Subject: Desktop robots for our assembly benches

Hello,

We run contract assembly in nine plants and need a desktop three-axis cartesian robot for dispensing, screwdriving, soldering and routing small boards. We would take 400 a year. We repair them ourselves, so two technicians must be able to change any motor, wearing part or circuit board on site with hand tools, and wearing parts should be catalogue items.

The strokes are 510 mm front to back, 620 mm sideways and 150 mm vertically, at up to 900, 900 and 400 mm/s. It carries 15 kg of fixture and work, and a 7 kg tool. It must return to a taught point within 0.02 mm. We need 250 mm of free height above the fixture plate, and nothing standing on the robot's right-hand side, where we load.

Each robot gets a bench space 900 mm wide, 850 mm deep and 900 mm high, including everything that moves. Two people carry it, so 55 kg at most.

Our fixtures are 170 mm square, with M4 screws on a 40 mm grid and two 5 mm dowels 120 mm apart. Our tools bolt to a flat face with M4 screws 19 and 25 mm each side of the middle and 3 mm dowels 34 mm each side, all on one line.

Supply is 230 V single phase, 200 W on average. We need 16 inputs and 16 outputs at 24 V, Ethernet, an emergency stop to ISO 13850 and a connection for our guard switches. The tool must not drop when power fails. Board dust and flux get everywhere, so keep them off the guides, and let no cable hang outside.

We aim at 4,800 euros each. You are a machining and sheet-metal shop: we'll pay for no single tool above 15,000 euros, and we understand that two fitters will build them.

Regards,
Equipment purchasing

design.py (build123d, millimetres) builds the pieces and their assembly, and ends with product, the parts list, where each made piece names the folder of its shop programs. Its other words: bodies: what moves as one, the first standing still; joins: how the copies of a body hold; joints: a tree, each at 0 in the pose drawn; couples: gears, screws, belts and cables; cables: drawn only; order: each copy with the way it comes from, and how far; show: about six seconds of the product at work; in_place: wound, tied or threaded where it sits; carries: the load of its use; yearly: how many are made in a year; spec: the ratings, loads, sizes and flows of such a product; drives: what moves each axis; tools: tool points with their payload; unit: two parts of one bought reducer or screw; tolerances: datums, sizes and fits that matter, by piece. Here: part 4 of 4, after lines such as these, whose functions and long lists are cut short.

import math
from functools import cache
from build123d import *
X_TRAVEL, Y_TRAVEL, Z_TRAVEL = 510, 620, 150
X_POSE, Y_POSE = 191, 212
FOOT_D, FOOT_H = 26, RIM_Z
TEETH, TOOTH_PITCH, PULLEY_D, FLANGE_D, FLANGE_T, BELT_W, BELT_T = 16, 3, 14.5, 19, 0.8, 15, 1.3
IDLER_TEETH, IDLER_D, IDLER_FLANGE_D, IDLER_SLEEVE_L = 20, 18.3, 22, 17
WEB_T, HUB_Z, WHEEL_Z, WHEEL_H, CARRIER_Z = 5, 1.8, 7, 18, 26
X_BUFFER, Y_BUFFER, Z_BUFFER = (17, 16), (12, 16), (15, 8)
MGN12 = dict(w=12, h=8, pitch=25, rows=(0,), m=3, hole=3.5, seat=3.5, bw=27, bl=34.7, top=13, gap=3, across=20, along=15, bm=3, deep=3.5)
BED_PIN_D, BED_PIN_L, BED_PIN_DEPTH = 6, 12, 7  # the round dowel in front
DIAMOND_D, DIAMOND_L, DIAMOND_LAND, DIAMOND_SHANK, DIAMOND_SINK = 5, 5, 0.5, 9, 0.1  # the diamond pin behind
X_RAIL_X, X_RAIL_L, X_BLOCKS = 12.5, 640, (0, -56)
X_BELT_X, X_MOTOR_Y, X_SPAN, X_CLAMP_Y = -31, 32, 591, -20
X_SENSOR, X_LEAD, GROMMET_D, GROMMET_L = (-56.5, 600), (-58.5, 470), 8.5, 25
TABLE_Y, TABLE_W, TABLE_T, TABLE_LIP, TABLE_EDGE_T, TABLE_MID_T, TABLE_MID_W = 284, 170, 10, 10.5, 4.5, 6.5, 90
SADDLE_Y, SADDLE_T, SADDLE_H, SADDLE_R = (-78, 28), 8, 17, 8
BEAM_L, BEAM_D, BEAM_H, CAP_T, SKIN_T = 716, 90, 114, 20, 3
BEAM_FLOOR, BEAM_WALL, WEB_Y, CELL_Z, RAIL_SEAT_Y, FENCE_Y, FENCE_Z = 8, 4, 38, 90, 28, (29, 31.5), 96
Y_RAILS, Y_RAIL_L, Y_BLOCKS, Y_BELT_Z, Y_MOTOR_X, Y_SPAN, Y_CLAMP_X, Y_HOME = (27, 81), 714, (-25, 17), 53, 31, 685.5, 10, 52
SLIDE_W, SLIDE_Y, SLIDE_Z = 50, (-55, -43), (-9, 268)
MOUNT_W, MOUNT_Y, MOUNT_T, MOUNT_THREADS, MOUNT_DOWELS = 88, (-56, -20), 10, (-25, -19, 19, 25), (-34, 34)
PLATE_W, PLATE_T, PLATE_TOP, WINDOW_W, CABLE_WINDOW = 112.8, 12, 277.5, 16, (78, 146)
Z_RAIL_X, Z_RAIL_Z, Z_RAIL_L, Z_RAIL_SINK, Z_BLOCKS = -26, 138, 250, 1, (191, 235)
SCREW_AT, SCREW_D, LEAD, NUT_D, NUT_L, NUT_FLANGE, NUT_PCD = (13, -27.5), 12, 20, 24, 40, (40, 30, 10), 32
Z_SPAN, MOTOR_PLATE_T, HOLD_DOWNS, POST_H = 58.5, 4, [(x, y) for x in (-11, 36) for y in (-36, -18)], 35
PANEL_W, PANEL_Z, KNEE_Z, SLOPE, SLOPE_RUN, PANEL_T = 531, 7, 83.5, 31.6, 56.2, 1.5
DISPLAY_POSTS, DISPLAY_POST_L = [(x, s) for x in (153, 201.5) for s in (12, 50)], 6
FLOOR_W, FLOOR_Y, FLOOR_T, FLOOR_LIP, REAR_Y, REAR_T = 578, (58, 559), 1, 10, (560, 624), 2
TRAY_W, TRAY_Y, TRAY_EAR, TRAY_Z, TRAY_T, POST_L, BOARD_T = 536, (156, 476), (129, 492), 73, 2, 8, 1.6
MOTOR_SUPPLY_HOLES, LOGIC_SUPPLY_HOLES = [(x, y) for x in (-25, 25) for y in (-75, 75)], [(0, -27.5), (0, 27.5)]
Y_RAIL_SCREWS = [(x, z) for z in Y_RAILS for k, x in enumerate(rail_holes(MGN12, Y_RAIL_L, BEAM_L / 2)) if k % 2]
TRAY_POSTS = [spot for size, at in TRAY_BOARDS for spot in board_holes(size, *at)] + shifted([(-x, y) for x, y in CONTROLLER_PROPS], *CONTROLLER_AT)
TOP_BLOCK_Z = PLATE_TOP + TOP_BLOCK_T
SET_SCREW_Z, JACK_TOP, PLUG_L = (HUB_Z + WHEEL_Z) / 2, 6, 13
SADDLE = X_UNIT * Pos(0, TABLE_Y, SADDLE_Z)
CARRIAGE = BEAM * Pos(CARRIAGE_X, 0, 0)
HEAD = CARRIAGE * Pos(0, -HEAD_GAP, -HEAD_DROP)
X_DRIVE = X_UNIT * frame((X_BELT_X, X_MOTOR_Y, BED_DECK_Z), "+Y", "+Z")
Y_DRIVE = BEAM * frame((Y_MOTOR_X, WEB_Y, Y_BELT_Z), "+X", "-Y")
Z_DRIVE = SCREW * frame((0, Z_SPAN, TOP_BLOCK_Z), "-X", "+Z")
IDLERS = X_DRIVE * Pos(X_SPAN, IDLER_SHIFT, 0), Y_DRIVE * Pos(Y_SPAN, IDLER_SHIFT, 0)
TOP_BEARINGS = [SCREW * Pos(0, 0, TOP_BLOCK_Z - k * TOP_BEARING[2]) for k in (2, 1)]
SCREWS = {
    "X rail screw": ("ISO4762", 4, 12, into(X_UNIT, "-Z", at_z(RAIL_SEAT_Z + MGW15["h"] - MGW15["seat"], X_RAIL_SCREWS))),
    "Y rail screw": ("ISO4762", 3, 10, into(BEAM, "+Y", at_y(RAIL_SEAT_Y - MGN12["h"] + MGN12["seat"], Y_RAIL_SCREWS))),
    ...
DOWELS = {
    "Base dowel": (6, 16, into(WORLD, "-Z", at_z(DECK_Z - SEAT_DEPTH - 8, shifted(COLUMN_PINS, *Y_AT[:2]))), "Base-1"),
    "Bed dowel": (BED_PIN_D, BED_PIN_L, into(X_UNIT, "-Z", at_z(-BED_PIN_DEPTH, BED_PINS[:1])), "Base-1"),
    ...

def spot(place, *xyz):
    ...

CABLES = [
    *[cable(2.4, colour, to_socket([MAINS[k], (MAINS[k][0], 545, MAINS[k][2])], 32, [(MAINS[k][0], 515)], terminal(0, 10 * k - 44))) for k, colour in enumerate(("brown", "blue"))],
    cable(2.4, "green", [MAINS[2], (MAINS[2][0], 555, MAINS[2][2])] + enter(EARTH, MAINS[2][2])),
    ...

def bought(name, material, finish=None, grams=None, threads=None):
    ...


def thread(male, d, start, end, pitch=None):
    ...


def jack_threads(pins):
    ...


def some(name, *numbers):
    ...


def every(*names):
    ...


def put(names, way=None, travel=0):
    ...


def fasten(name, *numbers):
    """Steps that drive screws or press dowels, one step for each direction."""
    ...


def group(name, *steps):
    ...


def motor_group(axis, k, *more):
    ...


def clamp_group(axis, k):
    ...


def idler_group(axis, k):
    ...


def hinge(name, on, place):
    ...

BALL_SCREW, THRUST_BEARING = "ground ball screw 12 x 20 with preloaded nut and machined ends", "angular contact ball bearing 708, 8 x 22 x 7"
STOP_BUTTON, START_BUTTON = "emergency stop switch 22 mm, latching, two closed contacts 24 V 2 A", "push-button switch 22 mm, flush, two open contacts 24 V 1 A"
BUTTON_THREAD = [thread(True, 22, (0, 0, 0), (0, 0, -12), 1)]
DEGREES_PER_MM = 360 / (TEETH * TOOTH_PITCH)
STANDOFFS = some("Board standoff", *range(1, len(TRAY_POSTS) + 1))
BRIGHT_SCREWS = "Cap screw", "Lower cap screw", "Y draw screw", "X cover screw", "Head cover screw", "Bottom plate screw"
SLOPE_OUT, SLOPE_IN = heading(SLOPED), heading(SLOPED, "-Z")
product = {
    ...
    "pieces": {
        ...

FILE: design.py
        **{f"{axis} belt": bought(f"endless toothed belt 3GT x {2 * span + (TEETH + teeth) * TOOTH_PITCH / 2:g} x 15, glass cord", "rubber", "black rubber")
           for axis, span, teeth in (("X", X_SPAN, IDLER_TEETH), ("Y", Y_SPAN, IDLER_TEETH), ("Z", Z_SPAN, TEETH))},
        "Ball screw": bought(BALL_SCREW, "steel", grams=250, threads=[thread(True, 8, (0, 0, TOP_BLOCK_Z + WHEEL_Z), (0, 0, TOP_BLOCK_Z - 1.5), 1)]), "Ball nut": bought(BALL_SCREW, "steel", grams=140),
        "Thrust inner ring": bought(THRUST_BEARING, "steel"), "Thrust outer ring": bought(THRUST_BEARING, "steel"),
        "Bridge inner ring": {"bought": "BEARING 688"}, "Bridge outer ring": {"bought": "BEARING 688"},
        "Foot inner ring": {"bought": "BEARING 686"}, "Foot outer ring": {"bought": "BEARING 686"},
        "Locknut": bought("bearing locknut M8 x 1, 14 x 6.5, with set screw", "steel", "blackened steel", threads=[thread(False, 8, (0, 0, 0), (0, 0, 6.5), 1)]),
        "Bearing shim": bought("shim ring DIN 988 16 x 22 x 0.3", "steel"),  # chosen from 0.1 to 0.6, so that the motor plate clamps the outer rings
        "Washer": {"bought": "ISO7089 M4"}, "Toothed washer": bought("toothed lock washer DIN 6797 A4.3", "steel", "zinc steel"),
        "Fan nut": {"bought": "ISO10511 M4"}, "Earth nut": {"bought": "ISO4032 M4"}, "Clinch nut": {"bought": "CLINCH M3"}, "Earth stud": {"bought": "STUD M4x12"},
        "Board standoff": {"bought": f"STANDOFF M3x{POST_L}"}, "Display standoff": {"bought": f"STANDOFF M3x{DISPLAY_POST_L}"},
        "Cover post": bought("spacer stud M4 x 35, male-female", "steel", threads=[thread(True, 4, (0, 0, 0), (0, 0, -9)), thread(False, 4, (0, 0, POST_H), (0, 0, POST_H - 9))]),
        **{name: bought(f"{kind} {d} x {h} with M4 stud{rating}", "rubber", "black rubber", threads=[thread(True, 4, (0, 0, 0), (0, 0, -6))]) for name, kind, (d, h), rating in (
            ("X buffer", "elastomer buffer", X_BUFFER, ", 7 J in 7 mm"), ("Y buffer", "elastomer buffer", Y_BUFFER, ", 3 J in 7 mm"), ("Buffer", "urethane buffer", Z_BUFFER, ", 1.5 J in 4 mm"))},
        "Foot": bought(f"rubber foot {FOOT_D} x {FOOT_H} with steel washer", "rubber", "black rubber"),
        "Home sensor": bought("slotted optical sensor, 5 V 15 mA, NPN", "plastic", "black plastic"),
        "Grommet": bought(f"rubber sleeve grommet {GROMMET_D} x {GROMMET_L}", "rubber", "black rubber"), "Cable clamp": bought("nylon cable clamp", "PA6", "white plastic"), "Cable tie": bought("nylon cable tie 2.5", "PA6", "white plastic"),
        "Stop switch": bought(STOP_BUTTON, "plastic", "#7a1618 plastic", threads=BUTTON_THREAD), "Stop head": bought(STOP_BUTTON, "plastic", "#c8252b plastic"),
        "Stop collar": bought("emergency stop legend ring 22 x 40", "plastic", "#e0cc30 plastic"),
        "Start switch": bought(START_BUTTON, "plastic", "#d8d8e0 plastic", threads=BUTTON_THREAD), "Start cap": bought(START_BUTTON, "plastic", "#7fbf7f plastic"),
        "Button nut": bought("panel nut M22 x 1", "plastic", "black plastic", threads=[thread(False, 22, (0, 0, 0), (0, 0, 4), 1)]),
        "Display": bought("three-digit LED display 0.28 inch, common anode", "plastic", "black plastic"),
        "Key": bought("tactile switch 6 x 6 with round cap, 12 V 50 mA", "plastic", "white plastic"), "Lamp": bought("indicator LED 3 mm, 2 V 10 mA", "plastic", "#301010 plastic"),
        "USB socket": bought("snap-in panel coupler, USB A", "plastic", "#2a2a2c plastic"), "LAN socket": bought("snap-in panel coupler, RJ45", "plastic", "#2a2a2c plastic"),
        **{f"{name} socket": bought(f"D-sub connector {kind}", "steel", "zinc steel", threads=jack_threads(pins)) for name, kind, pins in (("Pendant", "DA-15", 15), ("Nine-pin", "DE-9", 9), ("IO", "DC-37", 37))},
        **{f"{name} insert": bought(f"D-sub connector {kind}", "plastic", "black plastic") for name, kind in (("Pendant", "DA-15"), ("Nine-pin", "DE-9"), ("IO", "DC-37"))},
        **{f"{name} jack screw": bought(f"D-sub jack screw M3, {h:g} high", "steel", "zinc steel", threads=[thread(True, 3, (0, 0, 0), (0, 0, -5)), thread(False, 3, (0, 0, h), (0, 0, 0.5))])
           for name, h in (("Front", JACK_TOP - PANEL_T), ("Rear", JACK_TOP - REAR_T))},
        "Interlock plug": bought("D-sub shorting plug DE-9, two bridges, 24 V 2 A", "plastic", "grey plastic"),
        "Motor supply": bought("enclosed power supply 100-240 V to 24 V 13.4 A, 320 W, 215 x 115 x 30", "aluminium", grams=900, threads=[thread(False, 4, (x, y, 0), (x, y, 5)) for x, y in MOTOR_SUPPLY_HOLES]),
        "Logic supply": bought("enclosed power supply 100-240 V to 24 V 2.2 A, 50 W, 99 x 82 x 30", "aluminium", grams=230, threads=[thread(False, 3, (x, y, 0), (x, y, 5)) for x, y in LOGIC_SUPPLY_HOLES]),
        "Braking resistor": bought("aluminium-clad braking resistor 4.7 ohm, rated 50 W, for pulses of 0.5 s", "aluminium", grams=35),
        "Head coupling": bought("wire-to-wire connector, 10 poles, 24 V 5 A, keyed and latched, with mounting foot", "plastic", "white plastic"),
        "Mains inlet": bought("IEC C14 mains inlet 250 V 6 A with two-pole switch, T4A fuse and filter", "plastic", "black plastic", 90),
        "Fan": bought("fan 60 x 15, 24 V 2 W", "plastic", "black plastic"), "Earth lug": bought("ring terminal M4, earth", "brass"),
        **{name: {"bought": f"{standard} {'M' * (standard != 'TAPPING')}{m}x{length}", **({"finish": "zinc steel"} if name in BRIGHT_SCREWS else {})} for name, (standard, m, length, _) in SCREWS.items()},
        "Bed diamond pin": bought(f"diamond locating pin, head {DIAMOND_D} g6 x {DIAMOND_L}, shank {BED_PIN_D} m6 x {DIAMOND_SHANK}, hardened and ground", "steel"),
        **{name: {"bought": f"ISO2338 {d}x{length}"} for name, (d, length, *_) in DOWELS.items()},
    },
    "bodies": {
        "frame": ["Base-1"],
        "table": ["Table-1", "Saddle-1", "Belt clamp-1", "Clamp pad-1", "X home flag-1", *some("X block", 1, 2), *some("Pad set screw", 1, 2), *some("Clamp screw", 1, 2), *some("Flag screw", 1, 2),
                  *every("X block screw", "Table screw", "Table dowel")],
        "head": ["Y carriage-1", "Belt clamp-2", "Clamp pad-2", "Cable arm-1", "Cable tie-1", "Cable clamp-2", "Cable clamp screw-2", "Z plate-1", "Bearing block-1", "Foot block-1", "Motor plate-1", "Z rail-1",
                 "Z motor-1", "Z brake-1", "Z belt-1", "Foot outer ring-1", "Home sensor-3", "Cover post-1", "Head cover-1", "Head bottom plate-1", "Bearing shim-1", *some("Cover angle", 1, 2), *some("Washer", 5, 6, 7, 8),
                 *some("Y block", 1, 2, 3, 4), *some("Thrust outer ring", 1, 2),
                 *some("Pad set screw", 3, 4), *some("Clamp screw", 3, 4), *some("Flag screw", 5, 6), *some("Sensor screw", 5, 6), *some("Buffer", 1, 2), *some("Motor screw", 9, 10, 11, 12), *some("Clinch nut", 1, 2, 3, 4),
                 *every("Y block screw", "Hang screw", "Hang dowel", "Z rail screw", "Foot block screw", "Bearing block screw", "Bearing block dowel", "Motor plate screw", "Head cover screw", "Bottom plate screw")],
        "slide": ["Z slide-1", "Z carriage-1", "Tool mount-1", "Ball nut-1", "Home flag-1", *some("Z block", 1, 2), *some("Flag screw", 3, 4),
                  *every("Z block screw", "Ball nut screw", "Slide screw", "Slide dowel", "Mount screw", "Mount dowel")],
        **{f"{axis} rotor": [f"{axis} motor shaft-1", f"Motor pulley-{k}", f"Pulley set screw-{k}", f"Second set screw-{k}", *["Bridge inner ring-1"] * (axis == "X")] for k, axis in enumerate("XYZ", 1)},
        **{f"{axis} idler": [f"Idler-{k}"] for k, axis in enumerate("XY", 1)},
        "Z screw": ["Ball screw-1", "Screw pulley-1", "Pulley set screw-4", "Second set screw-4", "Locknut-1", "Foot inner ring-1", *some("Thrust inner ring", 1, 2)],
    },
    "joins": [
        ["Rating plate-1", "Base-1", "glue"], ["Overlay-1", "Front panel-1", "glue"], ["USB socket-1", "Front panel-1", "snap"], ["LAN socket-1", "Front panel-1", "snap"],
        *[[part, "Display board-1", "solder"] for part in ["Display-1", *some("Key", 1, 2), *some("Lamp", 1, 2)]],
        ["Cover stiffener-1", "X cover-1", "weld"],  # spot welds every 40 mm
        *[[angle, "Head cover-1", "glue"] for angle in some("Cover angle", 1, 2)],
        # Self-clinching standoffs, studs and nuts: the sheet flows into their undercut, which isn't drawn
        *[[part, "Tray-1", "press"] for part in STANDOFFS + some("Clinch nut", 9, 10)], *[[part, "Rear panel-1", "press"] for part in some("Earth stud", 1, 2) + some("Clinch nut", 5, 6)],
        *[[nut, "Head cover-1", "press"] for nut in some("Clinch nut", 1, 2, 3, 4)],
        *[[part, "Front panel-1", "press"] for part in ["Earth stud-3", *some("Display standoff", 1, 2, 3, 4), *some("Clinch nut", 7, 8)]],
        *[[dowel, holder, "press"] for name, (*_, holder) in DOWELS.items() for dowel in every(name)],
        ["Bed diamond pin-1", "Base-1", "press"],  # with its lands across the bed
        *[[f"Idler pin-{k}", f"Idler slider-{k}", "press"] for k in (1, 2)], ["Bridge outer ring-1", "Shaft bridge-1", "press"],
        ["Foot inner ring-1", "Ball screw-1", "press"], ["Grommet-1", "X bed-1", "press"],  # a k5 journal and a soft sleeve, both drawn at their nominal size
        ["Cable tie-1", "Cable arm-1", "tie"],
    ],
    "joints": [
        {"name": "X", "type": "slide", "on": "frame", "moves": "table", "at": spot(SADDLE, X_RAIL_X, 0, 0), "axis": [0, 1, 0], "range": [-X_POSE, X_TRAVEL - X_POSE]},
        {"name": "Y", "type": "slide", "on": "frame", "moves": "head", "at": spot(CARRIAGE, 0, RAIL_SEAT_Y, Y_BELT_Z), "axis": [1, 0, 0], "range": [-Y_POSE, Y_TRAVEL - Y_POSE]},
        {"name": "Z", "type": "slide", "on": "head", "moves": "slide", "at": spot(HEAD, Z_RAIL_X, -PLATE_T, sum(Z_BLOCKS) / 2), "axis": [0, 0, -1], "range": [0, Z_TRAVEL]},
        hinge("X rotor", "frame", X_DRIVE), hinge("Y rotor", "frame", Y_DRIVE), hinge("Z rotor", "head", Z_DRIVE),
        hinge("X idler", "frame", IDLERS[0] * Pos(0, 0, 16)), hinge("Y idler", "frame", IDLERS[1] * Pos(0, 0, 16)), hinge("Z screw", "head", TOP_BEARINGS[1]),
    ],
    "couples": [
        *[{"follows": f"{axis} rotor", "drive": axis, "ratio": DEGREES_PER_MM, "between": [f"Motor pulley-{k}", f"Belt clamp-{k}"], "belt": f"{axis} belt-1"} for k, axis in enumerate("XY", 1)],
        *[{"follows": f"{axis} idler", "drive": f"{axis} rotor", "between": [f"Idler-{k}", f"Motor pulley-{k}"], "belt": f"{axis} belt-1"} for k, axis in enumerate("XY", 1)],
        {"follows": "Z screw", "drive": "Z", "ratio": 360 / LEAD, "between": ["Ball screw-1", "Ball nut-1"], "unit": True},
        {"follows": "Z rotor", "drive": "Z screw", "between": ["Motor pulley-3", "Screw pulley-1"], "belt": "Z belt-1"},
    ],
    # rated: two thirds of the holding torque, through the pulley's 7.64 mm radius or the 20 mm lead at 90%; peak: the holding torque.
    # A stepper's torque falls with speed: X and Y keep their rated force to 300 mm/s and a third of it at 900, which the controller's ramps allow for;
    # Z keeps 130 N at 400 mm/s, where the slide with 7 kg asks 90 N
    "drives": [
        {"joint": "X", "by": ["X motor-1", "X motor shaft-1"], "rated": 100, "peak": 150, "speed": 900},
        {"joint": "Y", "by": ["Y motor-1", "Y motor shaft-1"], "rated": 57, "peak": 86, "speed": 900},
        {"joint": "Z", "by": ["Z motor-1", "Z motor shaft-1"], "rated": 217, "peak": 325, "speed": 400, "brake": True},
    ],
    "tools": [{"on": "Tool mount-1", "at": spot(HEAD, 0, MOUNT_Y[0], SLIDE_Z[0] - MOUNT_T / 2), "payload_kg": 7},
              {"on": "Table-1", "at": spot(SADDLE, 0, 0, SADDLE_H + TABLE_T), "payload_kg": 15}],
    "carries": [{"on": ["Table-1"], "newtons": 147}, {"on": ["Tool mount-1"], "newtons": 69}],
    "cables": CABLES,
    "order": [
        put("Base-1"), put("Rating plate-1", "+Z", 10), put(some("Foot", 1, 2, 3, 4), "-Z", 20), *fasten("Foot screw"), *fasten("Bed dowel"), put("Bed diamond pin-1", "+Z", 20), *fasten("Base dowel"),
        # X unit. The blocks run onto the rail one by one, and are screwed to the saddle there, against its shoulder
        motor_group("X", 1), idler_group("X", 1), clamp_group("X", 1),
        group("saddle", put("Saddle-1"), put("@X clamp", "-Z", 25), *fasten("Clamp screw", 1, 2), put("X home flag-1", "-Z", 15), *fasten("Flag screw", 1, 2), *fasten("Table dowel")),
        group("bridge", put("Shaft bridge-1"), put(["Bridge inner ring-1", "Bridge outer ring-1"], "+Z", 10)),
        group("X unit", put("X bed-1"), put("X rail-1", "+Z", 30), *fasten("X rail screw"), put("X block-2", "+Y", 460), put("X block-1", "+Y", 400), put("@X motor", "-Z", 60), *fasten("Motor screw", 1, 2, 3, 4),
              put("Home sensor-1", "+Z", 40), *fasten("Sensor screw", 1, 2),
              put("@X idler", "+Y", 40), put(some("Washer", 1, 2), "+Z", 20), *fasten("Lock screw", 1, 2),  # loosely, until the draw screw has set the tension
              put("@saddle", "+Z", 40), *fasten("X block screw"),
              {"put": ["X belt-1"], "in_place": "wound"},  # each long belt is laid in its clamp on the bench, comes with its slide, and is only looped over its wheels here
              put("@bridge", "+Z", 30), *fasten("Bridge screw"), put("Table-1", "+Z", 20), *fasten("Table screw"),
              put("Front end block-1", "-Y", 20), put("Rear end block-1", "+Y", 20), *fasten("End block screw"), *fasten("X draw screw"), put("X buffer-1", "+Y", 15), put("X buffer-2", "-Y", 15)),
        put("@X unit", "+Z", 90), *fasten("Bed bolt"), put("Grommet-1", "+Z", 40),
        group("X lid", put("X cover-1"), put("Cover stiffener-1", "-Z", 30)),
        {"put": ["@X lid"], "path": [[0, 0, 0.5], [0, -740, 0]]}, *fasten("X cover screw"),
        # Column and beam
        put("Column-1", "+Z", 30), *fasten("Column bolt"), *fasten("Column dowel"),
        group("beam", put("Y beam-1"), put(some("Y rail", 1, 2), "-Y", 40), *fasten("Y rail screw"), put("Home sensor-2", "+Z", 30), *fasten("Sensor screw", 3, 4)),
        put("@beam", "+Z", 30), *fasten("Beam bolt"),
        motor_group("Y", 2), {"put": ["@Y motor"], "path": [[0, 2, 0], [-80, 0, 0]]}, *fasten("Motor screw", 5, 6, 7, 8),
        put(["Cable clamp-1", "Head coupling-1"], "+Z", 30), *fasten("Cable clamp screw", 1), *fasten("Coupling screw"),  # the leads are drawn up the column now, while the beam's end and roof are open
        # The carriage runs onto the lower rail alone, whose blocks lie against its shoulder; the upper blocks follow singly and are screwed last, and their rail is trued to them
        clamp_group("Y", 2),
        group("carriage", put("Y carriage-1"), *fasten("Hang dowel"), put(some("Y block", 1, 2), "+Y", 20), *fasten("Y block screw", *range(1, 9)), put("@Y clamp", "+Y", 30), *fasten("Clamp screw", 3, 4),
              put("Cable arm-1", "+Z", 20), *fasten("Flag screw", 5, 6), {"put": ["Cable tie-1"], "in_place": "tied"}),
        put("@carriage", "+X", 510), put("Y block-3", "+X", 510), put("Y block-4", "+X", 470), *fasten("Y block screw", *range(9, 17)),
        idler_group("Y", 2), put("@Y idler", "+X", 40), put(some("Washer", 3, 4), "-Y", 20), *fasten("Lock screw", 3, 4), {"put": ["Y belt-1"], "in_place": "wound"},
        group("left cap", put("Left end cap-1"), put(some("Y buffer", 1, 2), "+X", 20), *fasten("Left strip dowel")),
        group("right cap", put("Right end cap-1"), put(some("Y buffer", 3, 4), "-X", 20), *fasten("Right strip dowel")),
        put("@right cap", "+X", 30), *fasten("Lower cap screw", 3, 4), *fasten("Y draw screw"),  # the idler is locked now, while the beam's face is open
        put("Beam top cover-1", "+Z", 20), {"put": ["Beam face strip-1"], "path": [[-8, 0, 0], [0, -30, 0]]}, put("@left cap", "-X", 20), *fasten("Cap screw"), *fasten("Lower cap screw", 1, 2),
        # Head. The ball nut floats in the carriage, and is screwed fast only when the screw hangs in its thrust bearings
        group("Z nut", put("Z carriage-1"), *fasten("Slide dowel"), put("Home flag-1", "+Z", 20), *fasten("Flag screw", 3, 4)),
        group("Z foot", put("Foot block-1"), put("Buffer-1", "+Z", 15)),
        group("Z top", put("Bearing block-1"), put("Buffer-2", "-Z", 15)),
        motor_group("Z", 3, "Z brake-1"),
        group("Z drive", put("Motor plate-1"), put("@Z motor", "-Z", 40), *fasten("Motor screw", 9, 10, 11, 12)),
        group("Z unit", put("Z plate-1"), put("Z rail-1", "-Y", 20), *fasten("Z rail screw"), put(some("Z block", 1, 2), "+Z", 110), put("@Z nut", "-Y", 40), *fasten("Z block screw"),
              put("Home sensor-3", "+X", 30), *fasten("Sensor screw", 5, 6), put("Cable clamp-2", "+Y", 15), *fasten("Cable clamp screw", 2),
              *fasten("Bearing block dowel"), put("@Z top", "+Z", 60), *fasten("Bearing block screw"), put(["Ball screw-1", "Ball nut-1"], "-Z", 330),
              put("Bearing shim-1", "+Z", 50), *[put(some("Thrust inner ring", k) + some("Thrust outer ring", k), "+Z", 50) for k in (1, 2)], put("Locknut-1", "+Z", 35),
              *fasten("Ball nut screw"), put(["Foot inner ring-1", "Foot outer ring-1"], "-Z", 12), put("@Z foot", "-Z", 20), *fasten("Foot block screw"),
              put("@Z drive", "+Z", 130), put(some("Washer", 5, 6, 7, 8), "+Z", 10), *fasten("Motor plate screw"), put("Screw pulley-1", "+Z", 30), *fasten("Pulley set screw", 4), *fasten("Second set screw", 4),
              {"put": ["Z belt-1"], "in_place": "wound"}, put("Cover post-1", "+Z", 45),  # this belt goes on together with the screw's pulley
              put("Z slide-1", "-Y", 20), *fasten("Slide screw"), *fasten("Mount dowel")),
        put("@Z unit", "-Y", 80), *fasten("Hang screw"),
        group("hood", put("Head cover-1"), put(some("Clinch nut", 1, 2, 3, 4), "+Z", 6), put(some("Cover angle", 1, 2), "-Z", 210)),
        put("@hood", "+Z", 340), *fasten("Head cover screw"), put("Head bottom plate-1", "-Z", 25), *fasten("Bottom plate screw"), put("Tool mount-1", "-Z", 15), *fasten("Mount screw"),
        # Front panel
        group("display", put("Display board-1"), put(["Display-1", *some("Key", 1, 2), *some("Lamp", 1, 2)], SLOPE_OUT, 10)),
        group("panel", put("Front panel-1"), put(some("Display standoff", 1, 2, 3, 4), SLOPE_OUT, 10), put("Clinch nut-7", "+X", 6), put("Clinch nut-8", "-X", 6), put("Earth stud-3", "-Z", 15),
              *[put(part, "+Z", 15) for part in ("Toothed washer-3", "Earth lug-4", "Earth nut-3")],
              put("@display", SLOPE_IN, 20), *fasten("Board screw", *range(len(TRAY_POSTS) + 1, len(TRAY_POSTS) + 5)), put("Overlay-1", SLOPE_OUT, 10),
              put("Stop collar-1", SLOPE_OUT, 10), put(["Stop switch-1", "Stop head-1"], SLOPE_OUT, 45), put(["Start switch-1", "Start cap-1"], SLOPE_OUT, 45), put(some("Button nut", 1, 2), SLOPE_IN, 35),
              put(["USB socket-1", "LAN socket-1"], "-Y", 30), put(["Pendant socket-1", "Pendant insert-1"], "+Y", 15),
              {"put": ["Nine-pin socket-1", "Nine-pin insert-1"], "path": [[0, 10, 0], [0, 0, 15], [0, 80, 0]]}, put(some("Front jack screw", 1, 2, 3, 4), "-Y", 12),
              put("Left cheek-1", "-X", 15), put("Right cheek-1", "+X", 15), *fasten("Cheek tapping screw"), *fasten("Cheek screw")),
        put("@panel", "-Y", 40), *fasten("Panel screw"),
        # Tray and rear panel. Each brings its leads loose at one end; all are plugged, and the earth leads screwed to the base, from below, before the bottom cover goes on
        group("tray", put("Tray-1"), put(STANDOFFS + some("Clinch nut", 9, 10), "+Z", 15),
              put(["Controller board-1", "IO board-1", "Stop board-1", *some("Driver board", 1, 2, 3), "Motor supply-1", "Logic supply-1", "Braking resistor-1"], "-Z", 40),
              *fasten("Board screw", *range(1, len(TRAY_POSTS) + 1)), *fasten("Motor supply screw"), *fasten("Logic supply screw"), *fasten("Resistor screw")),
        put("@tray", "-Z", 100), *fasten("Tray screw"),
        group("rear", put("Rear panel-1"), put(some("Earth stud", 1, 2), "-Z", 15), put(some("Clinch nut", 5, 6), "-Y", 6),
              *[put(parts, "+Z", 15) for parts in (some("Toothed washer", 1, 2), some("Earth lug", 1, 2), "Earth lug-3", some("Earth nut", 1, 2))],
              put("Mains inlet-1", "+Y", 60), *fasten("Inlet screw"), put("Fan-1", "-Y", 20), *fasten("Fan screw"), put(some("Fan nut", 1, 2, 3, 4), "-Y", 12),
              put(["IO socket-1", "IO insert-1"], "-Y", 15), put(["Nine-pin socket-2", "Nine-pin insert-2"], "-Y", 15), put(some("Rear jack screw", 1, 2, 3, 4), "+Y", 12)),
        put("@rear", "-Z", 100), *fasten("Rear panel screw"), *[{"put": [part], "path": [[0, 0, -10], [0, -20, 0], [0, 0, -100]]} for part in ("Toothed washer-4", "Earth lug-5", "Earth lug-6")], *fasten("Earth screw"),
        put("Bottom cover-1", "-Z", 30), *fasten("Bottom cover screw"), put("Interlock plug-1", "+Y", 15), *fasten("Plug screw"),
    ],
    "show": [
        {"move": {"X": 15, "Y": -45, "Z": Z_TRAVEL}, "seconds": 0.8}, {"move": {"Y": 65}, "seconds": 0.5}, {"move": {"X": 125}, "seconds": 0.5}, {"move": {"Y": -45}, "seconds": 0.5}, {"move": {"X": 15}, "seconds": 0.5},
        {"move": {"Z": 0}, "seconds": 0.5}, {"move": {"X": X_TRAVEL - X_POSE, "Y": Y_TRAVEL - Y_POSE}, "seconds": 1}, {"move": {"X": -X_POSE, "Y": -Y_POSE}, "seconds": 1.2}, {"move": {"X": 0, "Y": 0}, "seconds": 0.7},
    ],
    # The rails' threads are drilled from one jig, which bears on the rail seats and their shoulder
    "tolerances": {"Y beam": {"general": "ISO 2768-mK", "datums": [[BEAM_L / 2, RAIL_SEAT_Y, Y_RAILS[0] - 4], [BEAM_L / 2, RAIL_SEAT_Y - 1, Y_RAILS[0] - MGN12["w"] / 2], [0, WEB_Y, BEAM_FLOOR / 2]],
                              "features": [{"at": [x, RAIL_SEAT_Y + 2, z], "d": 3, "position": 0.2} for x, z in Y_RAIL_SCREWS]}},
    "spec": {"size": [790, 731, 807], "grams": 45000, "volts": 230, "watts": 200},
}
